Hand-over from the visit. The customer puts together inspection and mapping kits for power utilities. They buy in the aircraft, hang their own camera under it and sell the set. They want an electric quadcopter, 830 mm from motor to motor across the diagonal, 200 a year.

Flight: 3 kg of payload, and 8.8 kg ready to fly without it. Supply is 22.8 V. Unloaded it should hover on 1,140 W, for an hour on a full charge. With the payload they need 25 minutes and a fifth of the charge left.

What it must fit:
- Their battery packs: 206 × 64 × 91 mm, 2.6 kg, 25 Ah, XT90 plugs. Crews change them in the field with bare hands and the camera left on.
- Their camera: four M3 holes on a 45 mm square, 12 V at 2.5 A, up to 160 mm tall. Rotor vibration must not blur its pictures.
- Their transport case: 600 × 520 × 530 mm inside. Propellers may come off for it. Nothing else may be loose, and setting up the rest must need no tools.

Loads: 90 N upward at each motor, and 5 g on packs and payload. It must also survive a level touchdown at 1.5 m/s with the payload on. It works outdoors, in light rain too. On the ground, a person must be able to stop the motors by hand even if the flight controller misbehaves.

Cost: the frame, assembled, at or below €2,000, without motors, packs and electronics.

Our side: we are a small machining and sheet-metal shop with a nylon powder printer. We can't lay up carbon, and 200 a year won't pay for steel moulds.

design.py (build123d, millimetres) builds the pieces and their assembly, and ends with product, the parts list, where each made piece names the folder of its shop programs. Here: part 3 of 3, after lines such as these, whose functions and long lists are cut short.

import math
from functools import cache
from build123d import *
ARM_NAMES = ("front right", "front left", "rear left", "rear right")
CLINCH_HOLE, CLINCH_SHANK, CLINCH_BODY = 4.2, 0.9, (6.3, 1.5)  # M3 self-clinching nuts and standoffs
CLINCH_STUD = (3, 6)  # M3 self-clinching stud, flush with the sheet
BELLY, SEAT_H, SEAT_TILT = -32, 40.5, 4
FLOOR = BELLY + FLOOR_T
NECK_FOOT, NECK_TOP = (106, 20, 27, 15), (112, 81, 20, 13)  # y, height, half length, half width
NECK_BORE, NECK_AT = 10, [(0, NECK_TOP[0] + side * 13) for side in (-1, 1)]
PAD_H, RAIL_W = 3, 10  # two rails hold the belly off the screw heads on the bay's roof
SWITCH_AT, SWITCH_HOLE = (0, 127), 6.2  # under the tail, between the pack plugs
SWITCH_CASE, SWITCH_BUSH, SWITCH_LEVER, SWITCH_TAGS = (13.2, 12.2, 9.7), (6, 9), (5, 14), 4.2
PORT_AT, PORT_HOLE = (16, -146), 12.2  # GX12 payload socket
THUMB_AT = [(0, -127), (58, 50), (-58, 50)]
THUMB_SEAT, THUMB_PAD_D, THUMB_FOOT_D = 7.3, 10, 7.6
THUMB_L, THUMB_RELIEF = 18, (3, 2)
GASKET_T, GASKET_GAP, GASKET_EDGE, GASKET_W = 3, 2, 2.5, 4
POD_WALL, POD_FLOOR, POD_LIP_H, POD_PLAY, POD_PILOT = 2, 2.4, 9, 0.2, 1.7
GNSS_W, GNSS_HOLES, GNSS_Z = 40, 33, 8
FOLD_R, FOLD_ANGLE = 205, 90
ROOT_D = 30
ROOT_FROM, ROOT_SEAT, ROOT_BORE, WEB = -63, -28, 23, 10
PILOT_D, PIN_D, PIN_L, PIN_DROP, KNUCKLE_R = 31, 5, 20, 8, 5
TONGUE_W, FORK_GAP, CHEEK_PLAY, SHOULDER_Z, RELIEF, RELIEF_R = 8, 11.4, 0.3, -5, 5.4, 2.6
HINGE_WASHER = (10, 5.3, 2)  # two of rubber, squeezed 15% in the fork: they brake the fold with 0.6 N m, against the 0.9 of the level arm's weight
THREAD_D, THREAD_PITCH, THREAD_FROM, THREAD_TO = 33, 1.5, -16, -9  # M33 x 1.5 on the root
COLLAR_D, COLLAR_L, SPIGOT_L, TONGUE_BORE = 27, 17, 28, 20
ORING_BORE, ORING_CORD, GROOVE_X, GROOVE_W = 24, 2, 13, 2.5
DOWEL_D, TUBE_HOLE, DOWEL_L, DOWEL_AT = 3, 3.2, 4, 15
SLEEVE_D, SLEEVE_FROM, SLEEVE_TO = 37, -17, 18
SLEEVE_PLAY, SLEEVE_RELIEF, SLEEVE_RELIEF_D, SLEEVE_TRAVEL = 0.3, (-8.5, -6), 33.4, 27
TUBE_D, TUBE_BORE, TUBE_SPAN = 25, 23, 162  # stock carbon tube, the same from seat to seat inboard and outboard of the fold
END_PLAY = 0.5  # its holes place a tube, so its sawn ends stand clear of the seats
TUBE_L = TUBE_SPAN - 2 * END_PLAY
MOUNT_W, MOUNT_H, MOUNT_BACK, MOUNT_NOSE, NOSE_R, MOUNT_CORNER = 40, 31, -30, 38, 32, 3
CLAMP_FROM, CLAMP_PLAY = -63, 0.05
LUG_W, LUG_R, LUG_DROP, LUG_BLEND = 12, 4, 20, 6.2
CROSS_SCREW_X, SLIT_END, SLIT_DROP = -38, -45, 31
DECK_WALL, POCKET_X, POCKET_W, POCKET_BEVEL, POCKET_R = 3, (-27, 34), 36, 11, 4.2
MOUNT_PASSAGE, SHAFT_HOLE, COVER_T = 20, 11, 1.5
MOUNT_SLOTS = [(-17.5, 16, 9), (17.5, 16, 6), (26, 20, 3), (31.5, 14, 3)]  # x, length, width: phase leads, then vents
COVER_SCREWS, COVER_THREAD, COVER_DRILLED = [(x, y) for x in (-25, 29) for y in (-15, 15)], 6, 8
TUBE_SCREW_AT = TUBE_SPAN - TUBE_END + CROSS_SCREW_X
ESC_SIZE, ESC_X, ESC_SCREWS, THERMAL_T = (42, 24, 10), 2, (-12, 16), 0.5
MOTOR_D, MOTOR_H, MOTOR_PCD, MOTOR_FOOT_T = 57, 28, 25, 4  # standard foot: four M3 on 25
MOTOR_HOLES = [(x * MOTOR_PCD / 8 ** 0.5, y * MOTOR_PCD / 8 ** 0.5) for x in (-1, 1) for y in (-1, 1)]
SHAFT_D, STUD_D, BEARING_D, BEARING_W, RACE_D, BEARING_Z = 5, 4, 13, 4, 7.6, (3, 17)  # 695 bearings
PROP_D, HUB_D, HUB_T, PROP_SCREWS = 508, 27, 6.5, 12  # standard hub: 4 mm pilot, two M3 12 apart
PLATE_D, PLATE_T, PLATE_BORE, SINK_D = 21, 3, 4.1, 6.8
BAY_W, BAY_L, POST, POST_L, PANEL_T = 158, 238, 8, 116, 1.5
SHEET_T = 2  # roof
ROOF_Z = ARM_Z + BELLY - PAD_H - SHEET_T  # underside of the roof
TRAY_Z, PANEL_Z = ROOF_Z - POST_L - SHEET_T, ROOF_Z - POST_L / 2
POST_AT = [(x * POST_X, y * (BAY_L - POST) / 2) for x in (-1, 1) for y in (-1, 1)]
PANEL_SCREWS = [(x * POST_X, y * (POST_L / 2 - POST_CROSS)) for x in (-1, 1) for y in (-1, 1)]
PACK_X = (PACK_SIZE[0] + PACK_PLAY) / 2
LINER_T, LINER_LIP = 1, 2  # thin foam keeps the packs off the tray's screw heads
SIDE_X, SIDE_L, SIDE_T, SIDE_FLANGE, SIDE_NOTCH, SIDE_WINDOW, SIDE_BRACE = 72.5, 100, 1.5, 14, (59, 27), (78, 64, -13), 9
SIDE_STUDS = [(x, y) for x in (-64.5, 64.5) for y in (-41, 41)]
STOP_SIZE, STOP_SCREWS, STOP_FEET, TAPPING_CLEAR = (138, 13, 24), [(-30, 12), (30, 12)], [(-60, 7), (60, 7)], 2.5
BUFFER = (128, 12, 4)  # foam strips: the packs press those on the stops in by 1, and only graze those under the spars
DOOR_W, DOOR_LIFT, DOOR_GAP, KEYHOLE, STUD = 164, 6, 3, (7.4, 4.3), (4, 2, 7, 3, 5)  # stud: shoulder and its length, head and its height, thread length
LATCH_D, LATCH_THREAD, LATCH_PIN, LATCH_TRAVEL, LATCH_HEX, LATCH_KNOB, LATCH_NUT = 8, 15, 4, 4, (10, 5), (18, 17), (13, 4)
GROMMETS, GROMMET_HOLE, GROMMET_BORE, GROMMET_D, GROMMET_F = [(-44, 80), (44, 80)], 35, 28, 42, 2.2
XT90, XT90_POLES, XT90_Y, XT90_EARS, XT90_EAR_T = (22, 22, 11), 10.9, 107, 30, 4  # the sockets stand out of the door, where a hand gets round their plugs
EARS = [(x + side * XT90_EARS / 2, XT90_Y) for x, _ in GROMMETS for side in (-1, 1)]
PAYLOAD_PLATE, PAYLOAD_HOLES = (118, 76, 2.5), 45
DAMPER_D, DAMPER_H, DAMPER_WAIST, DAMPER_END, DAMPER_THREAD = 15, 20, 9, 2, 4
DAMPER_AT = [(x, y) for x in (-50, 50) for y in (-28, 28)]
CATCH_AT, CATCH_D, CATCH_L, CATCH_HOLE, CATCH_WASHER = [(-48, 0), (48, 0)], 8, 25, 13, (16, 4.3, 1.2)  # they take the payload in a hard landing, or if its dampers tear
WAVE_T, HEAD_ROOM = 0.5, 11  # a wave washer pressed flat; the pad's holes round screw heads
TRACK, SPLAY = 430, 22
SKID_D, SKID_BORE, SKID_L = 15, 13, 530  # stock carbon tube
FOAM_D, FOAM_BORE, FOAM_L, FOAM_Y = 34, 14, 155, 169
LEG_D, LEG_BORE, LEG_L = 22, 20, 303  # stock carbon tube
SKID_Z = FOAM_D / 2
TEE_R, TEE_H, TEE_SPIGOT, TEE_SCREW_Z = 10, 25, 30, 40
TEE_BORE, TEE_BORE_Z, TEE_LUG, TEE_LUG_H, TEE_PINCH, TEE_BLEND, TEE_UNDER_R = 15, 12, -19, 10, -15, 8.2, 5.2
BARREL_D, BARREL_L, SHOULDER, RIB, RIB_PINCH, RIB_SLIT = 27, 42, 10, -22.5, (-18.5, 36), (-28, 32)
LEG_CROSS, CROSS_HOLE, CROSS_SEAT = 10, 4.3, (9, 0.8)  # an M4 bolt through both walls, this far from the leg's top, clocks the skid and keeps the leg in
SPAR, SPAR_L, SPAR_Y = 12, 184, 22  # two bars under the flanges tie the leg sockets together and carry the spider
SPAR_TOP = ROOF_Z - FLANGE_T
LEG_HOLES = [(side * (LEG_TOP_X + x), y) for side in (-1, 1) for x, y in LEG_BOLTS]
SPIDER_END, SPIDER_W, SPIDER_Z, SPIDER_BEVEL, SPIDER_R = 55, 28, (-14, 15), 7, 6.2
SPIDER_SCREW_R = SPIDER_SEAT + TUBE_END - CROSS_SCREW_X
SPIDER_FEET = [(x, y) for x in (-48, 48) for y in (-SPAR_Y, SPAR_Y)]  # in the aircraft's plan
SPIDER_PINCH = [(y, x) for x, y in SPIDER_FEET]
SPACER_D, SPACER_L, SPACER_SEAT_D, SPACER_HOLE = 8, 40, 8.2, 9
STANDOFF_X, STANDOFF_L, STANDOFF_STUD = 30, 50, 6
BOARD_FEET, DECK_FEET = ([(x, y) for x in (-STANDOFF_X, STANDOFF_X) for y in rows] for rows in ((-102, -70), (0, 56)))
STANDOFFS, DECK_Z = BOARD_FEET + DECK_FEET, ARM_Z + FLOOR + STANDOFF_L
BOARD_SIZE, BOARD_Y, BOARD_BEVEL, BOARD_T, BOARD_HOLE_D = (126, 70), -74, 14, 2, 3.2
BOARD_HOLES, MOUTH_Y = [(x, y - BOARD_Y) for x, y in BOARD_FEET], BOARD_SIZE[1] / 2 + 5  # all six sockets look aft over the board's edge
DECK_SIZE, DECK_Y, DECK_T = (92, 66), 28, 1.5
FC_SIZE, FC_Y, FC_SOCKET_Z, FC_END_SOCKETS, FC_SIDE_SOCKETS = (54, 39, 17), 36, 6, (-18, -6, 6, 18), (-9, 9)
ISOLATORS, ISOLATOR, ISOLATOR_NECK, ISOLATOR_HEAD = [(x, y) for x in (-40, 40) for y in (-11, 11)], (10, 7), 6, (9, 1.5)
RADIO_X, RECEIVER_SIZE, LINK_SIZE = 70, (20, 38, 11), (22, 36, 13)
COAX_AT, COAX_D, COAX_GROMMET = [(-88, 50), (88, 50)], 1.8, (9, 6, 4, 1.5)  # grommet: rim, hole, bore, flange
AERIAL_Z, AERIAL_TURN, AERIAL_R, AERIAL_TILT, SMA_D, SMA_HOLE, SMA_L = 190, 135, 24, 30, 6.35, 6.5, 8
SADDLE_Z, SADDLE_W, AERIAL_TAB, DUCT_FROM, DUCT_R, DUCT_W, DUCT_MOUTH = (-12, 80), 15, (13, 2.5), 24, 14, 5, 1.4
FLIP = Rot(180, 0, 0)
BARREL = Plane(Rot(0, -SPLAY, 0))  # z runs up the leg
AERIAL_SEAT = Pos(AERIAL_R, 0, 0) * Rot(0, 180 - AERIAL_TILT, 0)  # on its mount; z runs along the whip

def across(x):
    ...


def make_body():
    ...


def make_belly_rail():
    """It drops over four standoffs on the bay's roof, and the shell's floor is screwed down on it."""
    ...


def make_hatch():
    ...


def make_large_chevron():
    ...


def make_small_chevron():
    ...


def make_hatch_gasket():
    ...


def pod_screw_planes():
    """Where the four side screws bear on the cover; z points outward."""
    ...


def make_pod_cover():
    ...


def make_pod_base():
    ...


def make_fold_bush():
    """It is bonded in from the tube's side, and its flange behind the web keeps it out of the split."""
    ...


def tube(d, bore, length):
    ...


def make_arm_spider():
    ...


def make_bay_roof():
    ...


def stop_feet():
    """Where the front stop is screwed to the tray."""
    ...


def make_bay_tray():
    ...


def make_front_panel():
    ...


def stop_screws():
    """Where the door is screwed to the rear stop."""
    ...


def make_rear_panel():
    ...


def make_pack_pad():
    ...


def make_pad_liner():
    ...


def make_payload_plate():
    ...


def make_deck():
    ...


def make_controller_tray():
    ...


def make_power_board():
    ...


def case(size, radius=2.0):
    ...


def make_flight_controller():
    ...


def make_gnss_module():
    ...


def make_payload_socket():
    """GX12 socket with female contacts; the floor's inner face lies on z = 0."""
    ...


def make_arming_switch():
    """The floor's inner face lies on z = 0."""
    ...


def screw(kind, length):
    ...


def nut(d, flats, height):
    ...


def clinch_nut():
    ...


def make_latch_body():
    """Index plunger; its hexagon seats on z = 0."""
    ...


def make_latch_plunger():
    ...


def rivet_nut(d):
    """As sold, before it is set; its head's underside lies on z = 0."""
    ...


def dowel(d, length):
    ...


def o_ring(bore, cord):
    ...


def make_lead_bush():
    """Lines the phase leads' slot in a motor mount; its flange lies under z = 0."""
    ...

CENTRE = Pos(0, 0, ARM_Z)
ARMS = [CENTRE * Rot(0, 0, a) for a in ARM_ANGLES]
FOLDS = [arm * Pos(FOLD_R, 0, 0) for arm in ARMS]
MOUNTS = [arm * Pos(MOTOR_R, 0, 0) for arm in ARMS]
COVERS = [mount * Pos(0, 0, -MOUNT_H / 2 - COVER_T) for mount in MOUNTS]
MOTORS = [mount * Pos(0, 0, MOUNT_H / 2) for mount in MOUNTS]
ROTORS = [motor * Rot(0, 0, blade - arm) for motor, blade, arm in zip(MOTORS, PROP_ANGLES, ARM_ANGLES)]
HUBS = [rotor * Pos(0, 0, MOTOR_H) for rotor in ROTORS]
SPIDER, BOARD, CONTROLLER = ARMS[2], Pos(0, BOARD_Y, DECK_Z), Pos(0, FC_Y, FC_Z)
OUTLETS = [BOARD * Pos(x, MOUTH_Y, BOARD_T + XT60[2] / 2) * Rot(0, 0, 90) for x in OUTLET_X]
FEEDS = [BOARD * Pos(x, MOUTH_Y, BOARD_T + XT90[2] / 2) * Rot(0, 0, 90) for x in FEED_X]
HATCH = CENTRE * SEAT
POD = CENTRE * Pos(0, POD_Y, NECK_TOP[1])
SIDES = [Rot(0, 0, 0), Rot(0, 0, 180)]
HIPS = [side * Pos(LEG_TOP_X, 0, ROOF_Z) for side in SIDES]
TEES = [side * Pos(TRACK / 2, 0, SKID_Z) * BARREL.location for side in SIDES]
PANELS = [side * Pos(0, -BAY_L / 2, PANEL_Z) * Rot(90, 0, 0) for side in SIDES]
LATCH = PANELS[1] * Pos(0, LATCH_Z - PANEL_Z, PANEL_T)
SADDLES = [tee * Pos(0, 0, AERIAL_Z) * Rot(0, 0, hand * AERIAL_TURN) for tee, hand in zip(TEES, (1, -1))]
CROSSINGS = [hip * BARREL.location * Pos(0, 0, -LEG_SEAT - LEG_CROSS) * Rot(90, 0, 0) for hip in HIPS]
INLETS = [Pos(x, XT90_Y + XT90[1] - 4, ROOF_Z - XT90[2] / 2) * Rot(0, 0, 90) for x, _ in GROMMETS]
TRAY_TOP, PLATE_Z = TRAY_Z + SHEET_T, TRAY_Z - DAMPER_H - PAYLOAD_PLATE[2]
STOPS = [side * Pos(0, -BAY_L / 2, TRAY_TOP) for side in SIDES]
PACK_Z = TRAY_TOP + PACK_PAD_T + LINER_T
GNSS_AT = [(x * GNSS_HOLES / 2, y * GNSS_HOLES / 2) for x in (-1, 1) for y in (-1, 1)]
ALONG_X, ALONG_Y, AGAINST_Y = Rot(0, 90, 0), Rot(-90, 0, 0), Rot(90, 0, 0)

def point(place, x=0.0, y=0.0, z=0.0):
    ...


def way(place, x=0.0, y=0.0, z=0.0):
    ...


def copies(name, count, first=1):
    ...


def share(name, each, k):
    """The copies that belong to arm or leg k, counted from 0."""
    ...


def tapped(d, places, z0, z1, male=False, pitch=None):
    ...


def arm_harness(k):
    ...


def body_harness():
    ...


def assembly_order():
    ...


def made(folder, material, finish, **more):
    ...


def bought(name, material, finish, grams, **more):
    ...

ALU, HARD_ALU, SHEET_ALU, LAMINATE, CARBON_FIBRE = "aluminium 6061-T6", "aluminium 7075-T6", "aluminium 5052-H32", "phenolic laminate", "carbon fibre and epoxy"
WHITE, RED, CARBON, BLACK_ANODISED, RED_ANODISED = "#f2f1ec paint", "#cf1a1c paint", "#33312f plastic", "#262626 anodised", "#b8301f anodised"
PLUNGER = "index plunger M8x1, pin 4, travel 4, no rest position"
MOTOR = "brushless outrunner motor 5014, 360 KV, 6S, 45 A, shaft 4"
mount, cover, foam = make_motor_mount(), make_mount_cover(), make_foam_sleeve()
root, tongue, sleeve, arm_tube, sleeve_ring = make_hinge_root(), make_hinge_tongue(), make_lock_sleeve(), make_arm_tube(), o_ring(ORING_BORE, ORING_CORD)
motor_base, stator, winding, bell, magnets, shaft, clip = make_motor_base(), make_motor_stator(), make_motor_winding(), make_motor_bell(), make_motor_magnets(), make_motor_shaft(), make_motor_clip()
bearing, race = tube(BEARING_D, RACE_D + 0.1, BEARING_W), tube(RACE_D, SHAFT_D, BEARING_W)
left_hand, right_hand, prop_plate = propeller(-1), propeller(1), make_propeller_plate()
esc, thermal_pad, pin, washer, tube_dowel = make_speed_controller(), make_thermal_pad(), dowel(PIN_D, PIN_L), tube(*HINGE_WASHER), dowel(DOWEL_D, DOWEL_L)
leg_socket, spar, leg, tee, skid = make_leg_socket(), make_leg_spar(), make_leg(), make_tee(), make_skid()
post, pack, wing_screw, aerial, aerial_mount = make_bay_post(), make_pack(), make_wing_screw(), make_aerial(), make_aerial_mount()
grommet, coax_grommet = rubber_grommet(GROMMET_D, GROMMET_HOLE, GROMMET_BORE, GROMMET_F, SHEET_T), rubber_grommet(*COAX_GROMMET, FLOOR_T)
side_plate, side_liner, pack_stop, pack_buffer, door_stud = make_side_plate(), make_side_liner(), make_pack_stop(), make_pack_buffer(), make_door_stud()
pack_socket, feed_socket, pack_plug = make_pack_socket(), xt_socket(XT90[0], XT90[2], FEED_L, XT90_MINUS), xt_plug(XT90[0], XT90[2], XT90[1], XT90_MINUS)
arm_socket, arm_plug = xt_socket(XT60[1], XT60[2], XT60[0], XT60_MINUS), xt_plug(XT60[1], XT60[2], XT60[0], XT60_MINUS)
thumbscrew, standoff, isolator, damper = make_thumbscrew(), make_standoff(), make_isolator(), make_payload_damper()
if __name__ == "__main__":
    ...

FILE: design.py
    thumb_ring, wave, catch_pillar, catch_washer = o_ring(THUMB_RELIEF[0], 1), tube(9, 4.3, WAVE_T), tube(CATCH_D, 4, CATCH_L), tube(*CATCH_WASHER)
    rail, hatch_nut, neck_nut, lead_bush, fold_bush = make_belly_rail(), rivet_nut(4), rivet_nut(3), make_lead_bush(), make_fold_bush()
    clinch, roof_standoff, side_stud, spacer = clinch_nut(), tube(CLINCH_HOLE, 3, SHEET_T + PAD_H), dowel(*CLINCH_STUD), tube(SPACER_D, 4.3, SPACER_L)
    nut3, nut4, sma_nut = nut(3, 5.5, 2.4), nut(4, 7, 3.2), nut(SMA_D, 8, 1.8)
    button3 = {length: screw("ISO7380 M3", length) for length in (4, 6, 8, 10)}
    button4 = {length: screw("ISO7380 M4", length) for length in (6, 8, 16, 30)}
    cap3 = {length: screw("ISO4762 M3", length) for length in (8, 10, 12)}
    cap4 = {length: screw("ISO4762 M4", length) for length in (12, 55)}
    prop_screw, tapping = screw("ISO10642 M3", 14), screw("TAPPING 2.2", 6.5)

    assembly = Compound(children=[
        CENTRE * make_body(),  # Body-1
        SPIDER * make_arm_spider(),  # Arm spider-1
        *[Pos(x, y, SPAR_TOP) * spacer for x, y in SPIDER_FEET],  # Spider spacer
        *[CENTRE * Pos(x, y, LUG_W / 2) * cap4[55] for x, y in SPIDER_FEET],  # Spider screw
        *[CENTRE * Pos(x, y, LUG_W / 2) * cap4[12] for x, y in SPIDER_PINCH],  # Spider pinch screw
        *[Pos(0, y, SPAR_TOP - SPAR) * spar for y in (-SPAR_Y, SPAR_Y)],  # Leg spar
        *[Pos(x, 0, ROOF_Z + SHEET_T) * rail for x in (-STANDOFF_X, STANDOFF_X)],  # Belly rail
        HATCH * make_hatch(),  # Hatch-1
        HATCH * make_large_chevron(),  # Large chevron-1
        HATCH * make_small_chevron(),  # Small chevron-1
        HATCH * Pos(0, 0, GASKET_GAP - GASKET_T) * make_hatch_gasket(),  # Hatch gasket-1
        *[HATCH * Pos(x, y, THUMB_SEAT) * thumbscrew for x, y in THUMB_AT],  # Thumbscrew
        *[HATCH * Pos(x, y, THUMB_SEAT - THUMB_RELIEF[1] / 2) * thumb_ring for x, y in THUMB_AT],  # Thumbscrew O-ring
        *[HATCH * Pos(x, y) * hatch_nut for x, y in THUMB_AT],  # Hatch nut
        *[CENTRE * Pos(x, y, NECK_TOP[1]) * neck_nut for x, y in NECK_AT],  # Neck nut
        CENTRE * Pos(*SWITCH_AT, FLOOR) * FLIP * make_arming_switch(),  # Arming switch-1
        CENTRE * Pos(*SWITCH_AT, BELLY) * FLIP * nut(SWITCH_BUSH[0], 8, 2),  # Switch nut-1
        CENTRE * Pos(*PORT_AT, FLOOR) * FLIP * make_payload_socket(),  # Payload socket-1

        CENTRE * Pos(*PORT_AT, BELLY) * FLIP * nut(12, 14, 2),  # Payload socket nut-1
        POD * make_pod_base(),  # Pod base-1
        POD * make_pod_cover(),  # Pod cover-1
        *[CENTRE * Pos(x, y, NECK_TOP[1] + POD_FLOOR) * button3[10] for x, y in NECK_AT],  # Neck screw
        *[POD * plane.location * tapping for plane in pod_screw_planes()],  # Pod screw
        POD * Pos(0, 0, GNSS_Z) * make_gnss_module(),  # Satellite receiver-1
        *[POD * Pos(x, y, GNSS_Z + 1.6) * tapping for x, y in GNSS_AT],  # Receiver screw
        *[fold * root for fold in FOLDS],  # Hinge root
        *[fold * Pos(ROOT_SEAT, 0, 0) * Rot(0, 0, 180) * arm_tube for fold in FOLDS],  # Root tube
        *[fold * Pos(ROOT_SEAT - DOWEL_AT, 0, 0.2 - ROOT_D / 2) * tube_dowel for fold in FOLDS],  # Root dowel
        *[arm * Pos(SPIDER_SCREW_R, 0, SPIDER_Z[1]) * button3[4] for arm in ARMS],  # Root screw
        *[fold * half * across(-WEB).location * fold_bush for half in SIDES for fold in FOLDS],  # Fold bush
        *[fold * tongue for fold in FOLDS],  # Hinge tongue
        *[fold * Pos(0, -PIN_L / 2, -PIN_DROP) * ALONG_Y * pin for fold in FOLDS],  # Hinge pin
        *[fold * Pos(0, side * (FORK_GAP + TONGUE_W) / 4 - HINGE_WASHER[2] / 2, -PIN_DROP) * ALONG_Y * washer for fold in FOLDS for side in (-1, 1)],  # Hinge washer
        *[fold * Pos(GROOVE_X + GROOVE_W / 2, 0, 0) * ALONG_X * sleeve_ring for fold in FOLDS],  # Sleeve O-ring
        *[fold * sleeve for fold in FOLDS],  # Lock sleeve
        *[fold * Pos(COLLAR_L, 0, 0) * arm_tube for fold in FOLDS],  # Arm tube
        *[fold * Pos(COLLAR_L + DOWEL_AT, 0, 0.2 - TUBE_D / 2) * tube_dowel for fold in FOLDS],  # Tube dowel
        *[place * mount for place in MOUNTS[:2]],  # Red motor mount
        *[place * mount for place in MOUNTS[2:]],  # Black motor mount
        *[place * Pos(CLAMP_FROM + LUG_R, LUG_W / 2, -LUG_DROP) * ALONG_Y * cap3[12] for place in MOUNTS],  # Mount pinch screw
        *[place * Pos(CROSS_SCREW_X, 0, MOUNT_H / 2) * button3[4] for place in MOUNTS],  # Mount cross screw
        *[place * cover for place in COVERS[:2]],  # Red mount cover
        *[place * cover for place in COVERS[2:]],  # Black mount cover
        *[place * Pos(x, y) * FLIP * button3[6] for place in COVERS for x, y in COVER_SCREWS],  # Cover screw
        *[place * Pos(ESC_X, 0, COVER_T) * thermal_pad for place in COVERS],  # Thermal pad
        *[place * Pos(ESC_X, 0, COVER_T + THERMAL_T) * esc for place in COVERS],  # Speed controller
        *[place * Pos(x, 0) * FLIP * button3[6] for place in COVERS for x in ESC_SCREWS],  # Controller screw
        *[place * Pos(x, y, -DECK_WALL) * FLIP * cap3[8] for place in MOTORS for x, y in MOTOR_HOLES],  # Motor screw
        *[place * Pos(MOUNT_SLOTS[0][0], 0, -DECK_WALL) * lead_bush for place in MOTORS],  # Lead bush
        *[place * motor_base for place in MOTORS],  # Motor base
        *[place * stator for place in MOTORS],  # Motor stator
        *[place * winding for place in MOTORS],  # Motor winding
        *[place * Pos(0, 0, z) * bearing for place in MOTORS for z in BEARING_Z],  # Motor bearing
        *[place * Pos(0, 0, z) * race for place in ROTORS for z in BEARING_Z],  # Motor race
        *[place * bell for place in ROTORS],  # Motor bell
        *[place * magnets for place in ROTORS],  # Motor magnets
        *[place * shaft for place in ROTORS],  # Motor shaft
        *[place * Pos(0, 0, BEARING_Z[0] - 0.7) * clip for place in ROTORS],  # Motor clip
        *[hub * right_hand for hub in HUBS[0::2]],  # Anticlockwise propeller
        *[hub * left_hand for hub in HUBS[1::2]],  # Clockwise propeller
        *[hub * Pos(0, 0, HUB_T) * prop_plate for hub in HUBS],  # Propeller plate
        *[hub * Pos(side * PROP_SCREWS / 2, 0, HUB_T + PLATE_T - 0.04) * prop_screw for hub in HUBS for side in (-1, 1)],  # Propeller screw
        Pos(0, 0, ROOF_Z) * make_bay_roof(),  # Bay roof-1
        Pos(0, 0, TRAY_Z) * make_bay_tray(),  # Bay tray-1
        PANELS[0] * make_front_panel(),  # Front panel-1
        PANELS[1] * make_rear_panel(),  # Rear panel-1
        *[Pos(x, y, TRAY_TOP) * post for x, y in POST_AT],  # Bay post
        *[Pos(x, y, ROOF_Z + SHEET_T) * button3[10] for x, y in POST_AT],  # Post screw
        *[PANELS[0] * Pos(x, y, PANEL_T) * button3[8] for x, y in PANEL_SCREWS],  # Panel screw
        *[PANELS[1] * Pos(x, y) * door_stud for x, y in PANEL_SCREWS],  # Door stud
        *[PANELS[1] * Pos(x, y, PANEL_T) * tapping for x, y in stop_screws()],  # Door screw
        LATCH * make_latch_body(),  # Latch body-1
        LATCH * make_latch_plunger(),  # Latch plunger-1
        LATCH * Pos(0, 0, -PANEL_T) * Rot(180, 0, 90) * nut(LATCH_D, *LATCH_NUT),  # Latch nut-1
        *[side * Pos(-SIDE_X, 0, PANEL_Z) * Plane.YZ.location * side_plate for side in SIDES],  # Side plate
        *[side * Pos(SIDE_T - SIDE_X, 0, PANEL_Z) * Plane.YZ.location * side_liner for side in SIDES],  # Side liner
        *[Pos(x, y, z) * turn * side_stud for z, turn in ((ROOF_Z - SIDE_T, Pos()), (TRAY_TOP + SIDE_T, FLIP)) for x, y in SIDE_STUDS],  # Side stud
        *[Pos(x, y, z) * turn * nut3 for z, turn in ((ROOF_Z + SHEET_T, Pos()), (TRAY_Z, FLIP)) for x, y in SIDE_STUDS],  # Side nut
        *[place * pack_stop for place in STOPS],  # Pack stop
        *[Pos(x, y, TRAY_Z) * FLIP * tapping for x, y in stop_feet()],  # Stop screw
        *[Pos(x, y, TRAY_Z) * FLIP * wing_screw for x, y in POST_AT],  # Wing screw
        *[Pos(0, y, SPAR_TOP - SPAR - BUFFER[2]) * pack_buffer for y in (-SPAR_Y, SPAR_Y)],  # Pack buffer
        *[place * Pos(0, STOP_SIZE[1], STOP_SIZE[2] - BUFFER[1] / 2 - 1) * ALONG_Y * pack_buffer for place in STOPS],  # Pack buffer
        *[Pos(x, y, ROOF_Z) * roof_standoff for x, y in STANDOFFS],  # Roof standoff
        *[Pos(x, y, ROOF_Z) * grommet for x, y in GROMMETS],  # Grommet
        *[place * pack_socket for place in INLETS],  # Pack socket
        *[place * pack_plug for place in INLETS],  # Pack plug
        *[Pos(x, y, ROOF_Z - XT90_EAR_T) * FLIP * button3[8] for x, y in EARS],  # Socket screw
        *[Pos(x, y, ROOF_Z + SHEET_T) * clinch for x, y in EARS],  # Socket nut
        *[CENTRE * Pos(x, y, BELLY) * coax_grommet for x, y in COAX_AT],  # Coax grommet
        *[saddle * aerial_mount for saddle in SADDLES],  # Aerial mount
        *[saddle * AERIAL_SEAT * aerial for saddle in SADDLES],  # Aerial
        *[saddle * AERIAL_SEAT * Pos(0, 0, -AERIAL_TAB[1]) * FLIP * sma_nut for saddle in SADDLES],  # Aerial nut
        Pos(0, 0, TRAY_TOP) * make_pack_pad(),  # Pack pad-1
        Pos(0, 0, PACK_Z - LINER_T) * make_pad_liner(),  # Pad liner-1
        *[Pos(x, 0, PACK_Z) * pack for x in (-PACK_X, PACK_X)],  # Battery pack
        *[Pos(x, y, TRAY_Z - DAMPER_H) * damper for x, y in DAMPER_AT],  # Payload damper
        *[Pos(x, y, TRAY_TOP) * wave for x, y in DAMPER_AT],  # Wave washer
        *[Pos(x, y, TRAY_TOP + WAVE_T) * button4[6] for x, y in DAMPER_AT],  # Damper screw
        Pos(0, 0, PLATE_Z) * make_payload_plate(),  # Payload plate-1
        *[Pos(x, y, PLATE_Z) * FLIP * button4[6] for x, y in DAMPER_AT],  # Payload plate screw
        *[Pos(x, y, TRAY_Z - CATCH_L) * catch_pillar for x, y in CATCH_AT],  # Catch pillar
        *[Pos(x, y, TRAY_TOP) * button4[8] for x, y in CATCH_AT],  # Pillar screw
        *[Pos(x, y, TRAY_Z - CATCH_L) * FLIP * catch_washer for x, y in CATCH_AT],  # Catch washer
        *[Pos(x, y, TRAY_Z - CATCH_L - CATCH_WASHER[2]) * FLIP * button4[8] for x, y in CATCH_AT],  # Catch screw
        *[hip * leg_socket for hip in HIPS],  # Leg socket
        *[Pos(x, y, ROOF_Z + SHEET_T) * button4[16] for x, y in LEG_HOLES],  # Leg bolt
        *[hip * BARREL.location * Pos(RIB_PINCH[0], -LUG_W / 2, -RIB_PINCH[1]) * AGAINST_Y * cap3[12] for hip in HIPS],  # Leg pinch screw
        *[place * Pos(0, 0, BARREL_D / 2 - CROSS_SEAT[1]) * button4[30] for place in CROSSINGS],  # Leg cross bolt
        *[place * FLIP * Pos(0, 0, BARREL_D / 2 - CROSS_SEAT[1]) * nut4 for place in CROSSINGS],  # Leg cross nut
        *[place * Pos(0, 0, TEE_H) * leg for place in TEES],  # Leg
        *[place * tee for place in TEES],  # Tee
        *[place * Pos(TEE_PINCH, 0, TEE_LUG_H / 2) * cap3[10] for place in TEES],  # Tee pinch screw
        *[place * Pos(LEG_D / 2, 0, TEE_SCREW_Z) * ALONG_X * button3[4] for place in TEES],  # Tee cross screw
        *[side * Pos(TRACK / 2, -SKID_L / 2, SKID_Z) * ALONG_Y * skid for side in SIDES],  # Skid
        *[Pos(side * TRACK / 2, -FOAM_Y - FOAM_L / 2, SKID_Z) * ALONG_Y * foam for side in (1, -1)],  # Red foam
        *[Pos(side * TRACK / 2, FOAM_Y - FOAM_L / 2, SKID_Z) * ALONG_Y * foam for side in (1, -1)],  # Black foam
        *[CENTRE * Pos(x, y, FLOOR) * standoff for x, y in STANDOFFS],  # Standoff
        BOARD * make_power_board(),  # Power board-1
        *[BOARD * Pos(x, y, BOARD_T) * button3[6] for x, y in BOARD_HOLES],  # Board screw
        *[place * arm_socket for place in OUTLETS],  # Arm socket
        *[place * arm_plug for place in OUTLETS],  # Arm plug
        *[place * feed_socket for place in FEEDS],  # Feed socket
        *[place * pack_plug for place in FEEDS],  # Feed plug
        Pos(0, 0, DECK_Z) * make_deck(),  # Deck-1
        *[Pos(x, y, DECK_Z + DECK_T) * button3[6] for x, y in DECK_FEET],  # Deck screw
        *[Pos(x, y + FC_Y, DECK_Z + DECK_T) * isolator for x, y in ISOLATORS],  # Isolator
        CONTROLLER * Pos(0, 0, -DECK_T) * make_controller_tray(),  # Controller tray-1
        CONTROLLER * make_flight_controller(),  # Flight controller-1
        CENTRE * Pos(-RADIO_X, 0, FLOOR) * case(RECEIVER_SIZE),  # Receiver-1
        CENTRE * Pos(RADIO_X, 0, FLOOR) * case(LINK_SIZE),  # Data link-1
    ])

    sleeve_thread = lambda male, start, end: [{"male": male, "d": THREAD_D, "pitch": THREAD_PITCH, "from": [start, 0, 0], "to": [end, 0, 0]}]
    unscrewed = SLEEVE_TRAVEL / THREAD_PITCH * 360
    propellers = ["Anticlockwise propeller-1", "Clockwise propeller-1", "Anticlockwise propeller-2", "Clockwise propeller-2"]
    mounts, covers = copies("Red motor mount", 2) + copies("Black motor mount", 2), copies("Red mount cover", 2) + copies("Black mount cover", 2)
    bodies, joins = {"frame": ["Body-1"], "latch": ["Latch plunger-1"]}, []
    joints = [{"name": "door latch", "type": "slide", "on": "frame", "moves": "latch", "at": point(LATCH), "axis": [0, 1, 0], "range": [0, LATCH_TRAVEL]}]
    for k, name in enumerate(ARM_NAMES):
        n = k + 1
        bodies[f"arm {name}"] = [mounts[k], covers[k], f"Fold bush-{n + 4}", *[c for part, each in (
            ("Hinge tongue", 1), ("Sleeve O-ring", 1), ("Arm tube", 1), ("Tube dowel", 1), ("Mount pinch screw", 1), ("Mount cross screw", 1), ("Cover screw", 4), ("Thermal pad", 1), ("Speed controller", 1),
            ("Controller screw", 2), ("Motor screw", 4), ("Lead bush", 1), ("Motor base", 1), ("Motor stator", 1), ("Motor winding", 1), ("Motor bearing", 2)) for c in share(part, each, k)]]
        bodies[f"sleeve {name}"] = [f"Lock sleeve-{n}"]
        bodies[f"rotor {name}"] = [propellers[k], *[c for part, each in (
            ("Motor race", 2), ("Motor bell", 1), ("Motor magnets", 1), ("Motor shaft", 1), ("Motor clip", 1), ("Propeller plate", 1), ("Propeller screw", 2)) for c in share(part, each, k)]]
        joints += [
            {"name": f"fold {name}", "type": "hinge", "on": "frame", "moves": f"arm {name}", "at": point(FOLDS[k], z=-PIN_DROP), "axis": way(ARMS[k], 0, 1), "range": [0, FOLD_ANGLE],
             "after": {f"lock {name}": unscrewed}, "holds_by": [f"Lock sleeve-{n}", f"Hinge root-{n}"]},
            {"name": f"lock {name}", "type": "screw", "on": f"arm {name}", "moves": f"sleeve {name}", "at": point(FOLDS[k]), "axis": way(ARMS[k], 1), "pitch": THREAD_PITCH, "range": [0, unscrewed], "comes_out": True},
            {"name": f"rotor {name}", "type": "hinge", "on": f"arm {name}", "moves": f"rotor {name}", "at": point(MOTORS[k]), "axis": [0, 0, 1]}]
        joins += [["Arm spider-1", f"Root tube-{n}", "clamp"], [f"Root tube-{n}", f"Hinge root-{n}", "glue"], [f"Root dowel-{n}", f"Hinge root-{n}", "press"], [f"Hinge pin-{n}", f"Hinge root-{n}", "press"],
                  [f"Fold bush-{n}", f"Hinge root-{n}", "glue"], [f"Fold bush-{n + 4}", f"Hinge tongue-{n}", "glue"], [f"Arm tube-{n}", f"Hinge tongue-{n}", "glue"], [f"Tube dowel-{n}", f"Hinge tongue-{n}", "press"],
                  [mounts[k], f"Arm tube-{n}", "clamp"], [f"Lead bush-{n}", mounts[k], "press"], [f"Arm socket-{n}", "Power board-1", "solder"], [f"Arm plug-{n}", f"Arm socket-{n}", "press"],
                  [f"Isolator-{n}", "Deck-1", "snap"], [f"Isolator-{n}", "Controller tray-1", "snap"]]
    for n in (1, 2):
        joins += [[f"Leg socket-{n}", f"Leg-{n}", "clamp"], [f"Leg-{n}", f"Tee-{n}", "glue"], [f"Tee-{n}", f"Skid-{n}", "clamp"], [f"Red foam-{n}", f"Skid-{n}", "press"], [f"Black foam-{n}", f"Skid-{n}", "press"],
                  [f"Pack plug-{n}", f"Pack socket-{n}", "press"], [f"Feed socket-{n}", "Power board-1", "solder"], [f"Feed plug-{n}", f"Feed socket-{n}", "press"], [f"Grommet-{n}", "Bay roof-1", "snap"],
                  [f"Pack buffer-{n}", f"Leg spar-{n}", "glue"], [f"Pack buffer-{n + 2}", f"Pack stop-{n}", "glue"], [f"Side liner-{n}", f"Side plate-{n}", "glue"],
                  [f"Aerial mount-{n}", f"Leg-{n}", "glue"], [f"Coax grommet-{n}", "Body-1", "snap"],
                  *[[c, f"Side plate-{n}", "press"] for c in copies("Side stud", 2, 2 * n - 1) + copies("Side stud", 2, 2 * n + 3)]]
    joins += [[c, "Body-1", "crimp"] for c in copies("Hatch nut", 3) + copies("Neck nut", 2)] + [[c, "Bay roof-1", "press"] for c in copies("Socket nut", 4) + copies("Roof standoff", 8)]
    joins += [[a, b, "glue"] for a, b in (("Large chevron-1", "Hatch-1"), ("Small chevron-1", "Hatch-1"), ("Hatch gasket-1", "Hatch-1"), ("Pack pad-1", "Bay tray-1"), ("Pad liner-1", "Pack pad-1"),
                                          ("Flight controller-1", "Controller tray-1"), ("Receiver-1", "Body-1"), ("Data link-1", "Body-1"))]
    spin = lambda turns: {f"rotor {name}": (-1) ** k * 360 * turns for k, name in enumerate(ARM_NAMES)}
    every = lambda joint, value: {f"{joint} {name}": value for name in ARM_NAMES}

    product = {
        "name": "830 mm folding-arm quadcopter",
        "yearly": 200,
        "pieces": {
            "Body": made("body", "PA6", WHITE),
            "Arm spider": made("arm_spider", ALU, BLACK_ANODISED),
            "Belly rail": made("belly_rail", LAMINATE, CARBON),
            "Hatch": made("hatch", "PA12", WHITE),
            "Large chevron": made("large_chevron", "PA12", RED),
            "Small chevron": made("small_chevron", "PA12", RED),
            "Hatch gasket": made("hatch_gasket", "foam", "black foam"),
            "Thumbscrew": made("thumbscrew", "stainless steel 303", "stainless steel"),
            "Pod base": made("pod_base", "PA12", WHITE),
            "Pod cover": made("pod_cover", "PA12", RED),
            "Hinge root": made("hinge_root", ALU, BLACK_ANODISED, threads=sleeve_thread(True, THREAD_FROM, THREAD_TO)),
            "Hinge tongue": made("hinge_tongue", ALU, BLACK_ANODISED),
            "Fold bush": made("fold_bush", "PA12", "white plastic"),
            "Lock sleeve": made("lock_sleeve", ALU, BLACK_ANODISED, threads=sleeve_thread(False, SLEEVE_FROM, SLEEVE_RELIEF[0])),
            "Red motor mount": made("motor_mount", ALU, RED_ANODISED),
            "Black motor mount": made("motor_mount", ALU, BLACK_ANODISED),
            "Red mount cover": made("mount_cover", SHEET_ALU, RED_ANODISED),
            "Black mount cover": made("mount_cover", SHEET_ALU, BLACK_ANODISED),
            "Propeller plate": made("propeller_plate", ALU, "aluminium"),
            "Bay roof": made("bay_roof", ALU, BLACK_ANODISED),
            "Bay tray": made("bay_tray", ALU, BLACK_ANODISED),
            "Side plate": made("side_plate", SHEET_ALU, BLACK_ANODISED),
            "Side liner": made("side_liner", "foam", "black foam"),
            "Front panel": made("front_panel", LAMINATE, CARBON),
            "Rear panel": made("rear_panel", SHEET_ALU, BLACK_ANODISED),
            "Bay post": made("bay_post", ALU, BLACK_ANODISED),
            "Pack stop": made("pack_stop", "PA12", "#333333 plastic"),
            "Pack buffer": made("pack_buffer", "foam", "black foam"),
            "Pack pad": made("pack_pad", "foam", "black foam"),
            "Pad liner": made("pad_liner", "foam", "black foam"),
            "Payload plate": made("payload_plate", ALU, BLACK_ANODISED),
            "Leg socket": made("leg_socket", ALU, BLACK_ANODISED),
            "Leg spar": made("leg_spar", HARD_ALU, BLACK_ANODISED),
            "Tee": made("tee", ALU, BLACK_ANODISED),
            "Aerial mount": made("aerial_mount", "PA12", "#333333 plastic"),
            "Red foam": made("foam_sleeve", "foam", "#e0403f foam"),
            "Black foam": made("foam_sleeve", "foam", "#38383a foam"),
            "Power board": made("power_board", "FR4", "green"),
            "Deck": made("deck", LAMINATE, CARBON),
            "Controller tray": made("controller_tray", LAMINATE, CARBON),
            **{name: bought(f"roll-wrapped carbon tube {TUBE_D} x {TUBE_BORE}, 3K twill, {TUBE_L:g} long, jig-drilled {TUBE_HOLE} through one wall at {DOWEL_AT - END_PLAY} and through the other at {TUBE_SCREW_AT - END_PLAY}",
                            CARBON_FIBRE, CARBON, 19) for name in ("Root tube", "Arm tube")},
            "Leg": bought(f"roll-wrapped carbon tube {LEG_D} x {LEG_BORE}, 3K twill, {LEG_L} long, jig-drilled {TUBE_HOLE} through one wall at {TEE_SCREW_Z - TEE_H} and, square to it, {CROSS_HOLE} through both at {LEG_L - LEG_CROSS}",
                          CARBON_FIBRE, CARBON, 31),
            "Skid": bought(f"roll-wrapped carbon tube {SKID_D} x {SKID_BORE}, 3K twill, {SKID_L} long", CARBON_FIBRE, CARBON, 36),
            "Motor base": bought(MOTOR, "aluminium 7075", BLACK_ANODISED, 20, threads=tapped(3, MOTOR_HOLES, 0, MOTOR_FOOT_T)),
            "Motor stator": bought(MOTOR, "silicon steel", "steel", 108),
            "Motor winding": bought(MOTOR, "enamelled copper", "copper", 46),
            "Motor bearing": bought(MOTOR, "bearing steel", "steel", 1.7),
            "Motor race": bought(MOTOR, "bearing steel", "steel", 0.7),
            "Motor bell": bought(MOTOR, "aluminium 7075", BLACK_ANODISED, 13, threads=tapped(3, [(-PROP_SCREWS / 2, 0), (PROP_SCREWS / 2, 0)], MOTOR_H, MOTOR_H - 5.5)),
            "Motor magnets": bought(MOTOR, "NdFeB on a steel ring", "#262626 paint", 60, inside="nickel"),
            "Motor shaft": bought(MOTOR, "stainless steel", "stainless steel", 5),
            "Motor clip": bought(MOTOR, "spring steel", "steel", 0.13),
            "Anticlockwise propeller": bought("carbon propeller 20 x 6.5, anticlockwise", "carbon fibre on a foam core", "#2b2b2b plastic", 40),
            "Clockwise propeller": bought("carbon propeller 20 x 6.5, clockwise", "carbon fibre on a foam core", "#2b2b2b plastic", 40),
            "Speed controller": bought("brushless speed controller, 6S, 60 A, opto-isolated input, settable motor current limit, with heat spreader and bullet plugs", "aluminium and FR4", "#1d3f8a anodised", 32, threads=tapped(3, [(x - ESC_X, 0) for x in ESC_SCREWS], 0, 5)),
            "Thermal pad": bought("thermal pad 40 x 22 x 0.5", "silicone", "grey rubber", 1),
            "Battery pack": bought("lithium polymer battery pack 6S, 22.8 V, 25 Ah, with protection board, thermistor and pull loop", "lithium polymer", "#444447 plastic", 2600),
            "Pack socket": bought("XT90 socket with mounting ears, 90 A", "nylon and brass", "#e3b91c plastic", 9),
            "Pack plug": bought("XT90-S anti-spark plug, 90 A", "nylon and brass", "#e3b91c plastic", 8),
            "Feed socket": bought("XT90PW board socket, 90 A", "nylon and brass", "#e3b91c plastic", 9),
            "Feed plug": bought("XT90 plug, 90 A", "nylon and brass", "#e3b91c plastic", 8),
            "Arm socket": bought("XT60PW board socket, 60 A", "nylon and brass", "#e3b91c plastic", 4),
            "Arm plug": bought("XT60 plug, 60 A", "nylon and brass", "#e3b91c plastic", 4),
            "Flight controller": bought("flight controller with gyros, accelerometers and barometer, 5 V 2.5 W", "aluminium and FR4", "#d9731a anodised", 42),
            "Receiver": bought("2.4 GHz radio control receiver, serial output and one separate channel, 5 V 0.3 W", "ABS and FR4", "black plastic", 12),
            "Data link": bought("915 MHz telemetry radio, 5 V 0.5 W", "ABS and FR4", "grey plastic", 16),
            "Satellite receiver": bought("GNSS receiver module with compass, 5 V 0.3 W", "FR4 and ceramic", "#b9a98a plastic", 24),
            "Aerial": bought("dipole whip aerial for 915 MHz and 2.4 GHz, with SMA bulkhead", "brass and TPU", "black plastic", 9, threads=tapped(SMA_D, [(0, 0)], 0, -SMA_L, True, 0.706)),
            "Aerial nut": bought("SMA bulkhead nut 1/4-36", "brass", "brass", 0.4, threads=tapped(SMA_D, [(0, 0)], 0, 1.8, False, 0.706)),
            "Payload socket": bought("round payload socket, M12 barrel, keyed, 4 female contacts, 5 A", "zinc alloy", "nickel", 6, threads=tapped(12, [(0, 0)], 0, 9.5, True, 1)),
            "Payload socket nut": bought("panel nut M12 x 1", "brass", "nickel", 1, threads=tapped(12, [(0, 0)], 0, 2, False, 1)),
            "Arming switch": bought("toggle switch M6 with locking lever, on-on, DPDT, gold contacts, 3 A", "thermoset and brass", "nickel", 6, threads=tapped(SWITCH_BUSH[0], [(0, 0)], 0, SWITCH_BUSH[1], True, 0.75)),
            "Switch nut": bought("thin panel nut M6x0.75, hexagon 8, 2 thick, brass", "brass", "nickel", 0.5, threads=tapped(SWITCH_BUSH[0], [(0, 0)], 0, 2, False, 0.75)),
            "Grommet": bought("rubber grommet for a 35 mm hole, 35 x 28, 2 mm panel", "rubber", "black rubber", 5.3, flexible=True),
            "Lead bush": bought("oval rubber cable bush 16 x 9", "rubber", "black rubber", 0.4, flexible=True),
            "Coax grommet": bought("rubber grommet for a 6 mm hole, 6 x 4, 1.5 mm panel", "rubber", "black rubber", 0.23, flexible=True),
            # Four of them carry 50 g at 29 Hz, and pass about a quarter of the rotors' 63 Hz in hover
            "Isolator": bought("hollow damping ball for 6 mm holes, 10 x 7, silicone 30 Shore A, 0.4 N/mm", "silicone", "#3a7bd0 rubber", 0.4, flexible=True),
            # Four of them carry 1 kg at 25 Hz and 3 kg at 14 Hz with 1.2 of sag, and pass a fifth and a nineteenth of the rotors' 63 Hz
            "Payload damper": bought("waisted buffer mount 15 x 20 M4, two tapped holes, silicone 30 Shore A, 6 N/mm", "steel plates on an elastomer", "black", 6,
                                     threads=tapped(4, [(0, 0)], 0, DAMPER_THREAD) + tapped(4, [(0, 0)], DAMPER_H, DAMPER_H - DAMPER_THREAD)),
            "Catch pillar": bought("aluminium round spacer M4 x 25, threaded, outside 8", "aluminium", "aluminium", 2.6, threads=tapped(4, [(0, 0)], 0, CATCH_L)),
            "Catch washer": bought("large or penny washer M4, 16 x 1.2, zinc steel", "steel", "zinc steel", 1.8),
            "Standoff": bought("aluminium pillar M3 x 50 with a 6 mm stud", "aluminium", RED_ANODISED, 3.5, threads=tapped(3, [(0, 0)], 0, -STANDOFF_STUD, True) + tapped(3, [(0, 0)], STANDOFF_L, STANDOFF_L - 6)),
            "Spider spacer": bought("aluminium round spacer M4 x 40, plain, outside 8", "aluminium", "aluminium", 3.9),
            "Door stud": bought("shoulder screw 4 x 2, M3, stainless", "stainless steel", "stainless steel", 1.3, threads=tapped(3, [(0, 0)], 0, -STUD[4], True)),
            "Wing screw": bought("wing screw M4 x 12, DIN 316, zinc steel", "steel", "zinc steel", 3.7, threads=tapped(4, [(0, 0)], -12, 0, True)),
            "Latch body": bought(PLUNGER, "zinc steel", "zinc steel", 6, threads=tapped(LATCH_D, [(0, 0)], -1, -LATCH_THREAD, True, 1)),
            "Latch plunger": bought(PLUNGER, "steel pin, blackened, with a pa6 knob", "black", 6),
            "Latch nut": {"bought": "ISO4035 M8x1"},
            "Hinge pin": bought("hardened dowel pin 5 m6 x 20, stainless, ISO 8734", "stainless steel 420", "stainless steel", 3.08),
            **{name: {"bought": "ISO2338 3x4", "finish": "stainless steel"} for name in ("Root dowel", "Tube dowel")},
            "Hinge washer": bought("polyurethane washer M5, 10 x 5.3 x 2, 80 Shore A", "polyurethane rubber", "black rubber", 0.14),
            "Sleeve O-ring": {"bought": "ORING 24x2"},
            "Thumbscrew O-ring": {"bought": "ORING 3x1"},
            "Wave washer": {"bought": "DIN137 M4"},
            "Socket nut": {"bought": "CLINCH M3"},
            "Side stud": {"bought": "STUD M3x6"},
            "Side nut": {"bought": "ISO4032 M3", "finish": "stainless steel"},
            "Roof standoff": {"bought": "STANDOFF M3x5"},
            "Hatch nut": bought("blind rivet nut M4, flat head, sheet 0.5-3, steel", "zinc steel", "zinc steel", 1.38, threads=tapped(4, [(0, 0)], -5.5, -10)),
            "Neck nut": bought("blind rivet nut M3, flat head, sheet 0.5-2, steel", "zinc steel", "zinc steel", 0.9, threads=tapped(3, [(0, 0)], -4.5, -8.2)),
            **{f"{name} screw": {"bought": size, "finish": "stainless steel"} for size, names in (
                ("ISO7380 M3x4", ("Root", "Mount cross", "Tee cross")), ("ISO7380 M3x6", ("Cover", "Controller", "Board", "Deck")), ("ISO7380 M3x8", ("Panel", "Socket")), ("ISO7380 M3x10", ("Neck", "Post")),
                ("ISO7380 M4x6", ("Payload plate", "Damper")), ("ISO7380 M4x8", ("Pillar", "Catch")), ("ISO4762 M3x8", ("Motor",)), ("ISO4762 M3x10", ("Tee pinch",)), ("ISO4762 M3x12", ("Mount pinch", "Leg pinch")),
                ("ISO4762 M4x12", ("Spider pinch",)), ("ISO4762 M4x55", ("Spider",)), ("ISO10642 M3x14", ("Propeller",)), ("TAPPING 2.2x6.5", ("Pod", "Receiver", "Door", "Stop"))) for name in names},
            "Leg bolt": {"bought": "ISO7380 M4x16", "finish": "zinc steel"},  # class 10.9
            "Leg cross bolt": {"bought": "ISO7380 M4x30", "finish": "blackened stainless steel"},
            "Leg cross nut": {"bought": "ISO4032 M4", "finish": "blackened stainless steel"},
        },
        "bodies": bodies,
        # Of the press joins, the nuts, studs and standoffs are self-clinching and the plugs are held by their sprung contacts
        # Glue is epoxy in the tubes and under bushes and aerial mounts, a primed acrylic under the chevrons, the foam's own adhesive backing, and foam tape under flight controller and radios
        "joins": joins,
        "joints": joints,
        "stops": [{"joint": f"fold {name}", "at": FOLD_ANGLE, "between": [f"Hinge tongue-{k + 1}", f"Hinge root-{k + 1}"]} for k, name in enumerate(ARM_NAMES)],
        # 360 rpm/V gives 0.0265 N m/A: 0.8 N m at 30 A and 1.2 N m at 45 A, where the propeller turns 5450 rpm and lifts 50 N. The speed controllers are set to limit the motors to this current.
        # Hover takes 24 N and 0.57 N m a rotor; with the payload 32 N and 0.75 N m, which is 94% of the rating and leaves a thrust of 1.6 times the weight.
        "drives": [{"joint": f"rotor {name}", "by": [f"Motor stator-{k + 1}", f"Motor bell-{k + 1}"], "rated": 0.8, "peak": 1.2, "speed": 32700, "brake": False} for k, name in enumerate(ARM_NAMES)],

        "tools": [{"on": "Payload plate-1", "at": [0, 0, PLATE_Z], "payload_kg": 3}],
        "balances": True,
        # Main rail: two 6S packs in parallel, 22.8 V, 50 A in hover and 150 A at full thrust. Each pack plugs into an XT90 at the bay's rear; from there a 10 AWG lead
        #   rises through a grommet and plugs into an XT90 on the power board, ahead of two 60 A fuses and three shunts.
        #   Each motor: a 60 A fuse and an XT60 on the board, a 12 AWG pair through spider, fold and tube to its 60 A speed controller, three phase leads to the winding. No brakes or encoders.
        #   An arm's loom is made on the bench and threaded outward from the spider's well; its outer ends are a male and a female bullet plug and a slim throttle plug, which pass the oval bushes one by one.
        # 5 V rail, 3 A, from a fused converter on the board: flight controller (with current and voltage sense), and through it data link and satellite receiver. The receiver has its own lead from the board.
        # 12 V rail, 3 A, from another: payload socket under the nose, which also takes a serial pair from the flight controller.
        # Throttles: the flight controller's four outputs go to a buffer on the power board, and from its socket a twisted pair runs to each speed controller's opto-coupler.
        # Stop: that buffer takes its 5 V through the arming switch and an electronic switch on the board, in series. With either off no pulse reaches a speed controller, whatever the flight controller sends, and the motors stop.
        #   The electronic switch follows the receiver's separate channel, from a guarded switch on the transmitter. It starts off, and holds its state when the signal is lost: the receiver is set to send no pulses then.
        #   Both poles of the switch, and two pins of its plug each way, are in parallel, and its lever locks. The flight controller reads it, and won't arm while it is off.
        #   The speed controllers stay live: only the pack plugs isolate, and they come out before a propeller is touched.
        # Aerials: a coax from each radio passes a grommet in the belly and runs down its own leg, so that the packs never stand between both aerials and the pilot.
        "cables": body_harness() + [c for k in range(4) for c in arm_harness(k)],
        # Screws and nuts in metal are set with medium threadlocker, the wing screws too: a pack is changed without them. Thumbscrews and sleeves are braked by O-rings.
        "order": assembly_order(),
        "show": [{"move": spin(6), "seconds": 3, "steady": True}, {"move": every("lock", unscrewed), "seconds": 0.8}, {"move": every("fold", FOLD_ANGLE), "seconds": 1},
                 {"move": every("fold", 0), "seconds": 1}, {"move": every("lock", 0), "seconds": 0.8}],
        "carries": [{"on": ["Payload plate-1"], "newtons": 30}],
        # Each locked arm is to bear 90 N at its motor, and the bay 5 g on packs and payload in a landing.
        "spec": {"grams": 8800, "volts": 22.8, "watts": 1140, "run_hours": 1, "mates": [["Payload plate-1", f"holes {PAYLOAD_HOLES}"]],
                 "loads": [*[{"on": m, "newtons": 90, "way": [0, 0, 1], "at": point(place)} for m, place in zip(mounts, MOTORS)],
                           {"on": "Bay tray-1", "newtons": 400, "way": [0, 0, -1]}]},
    }
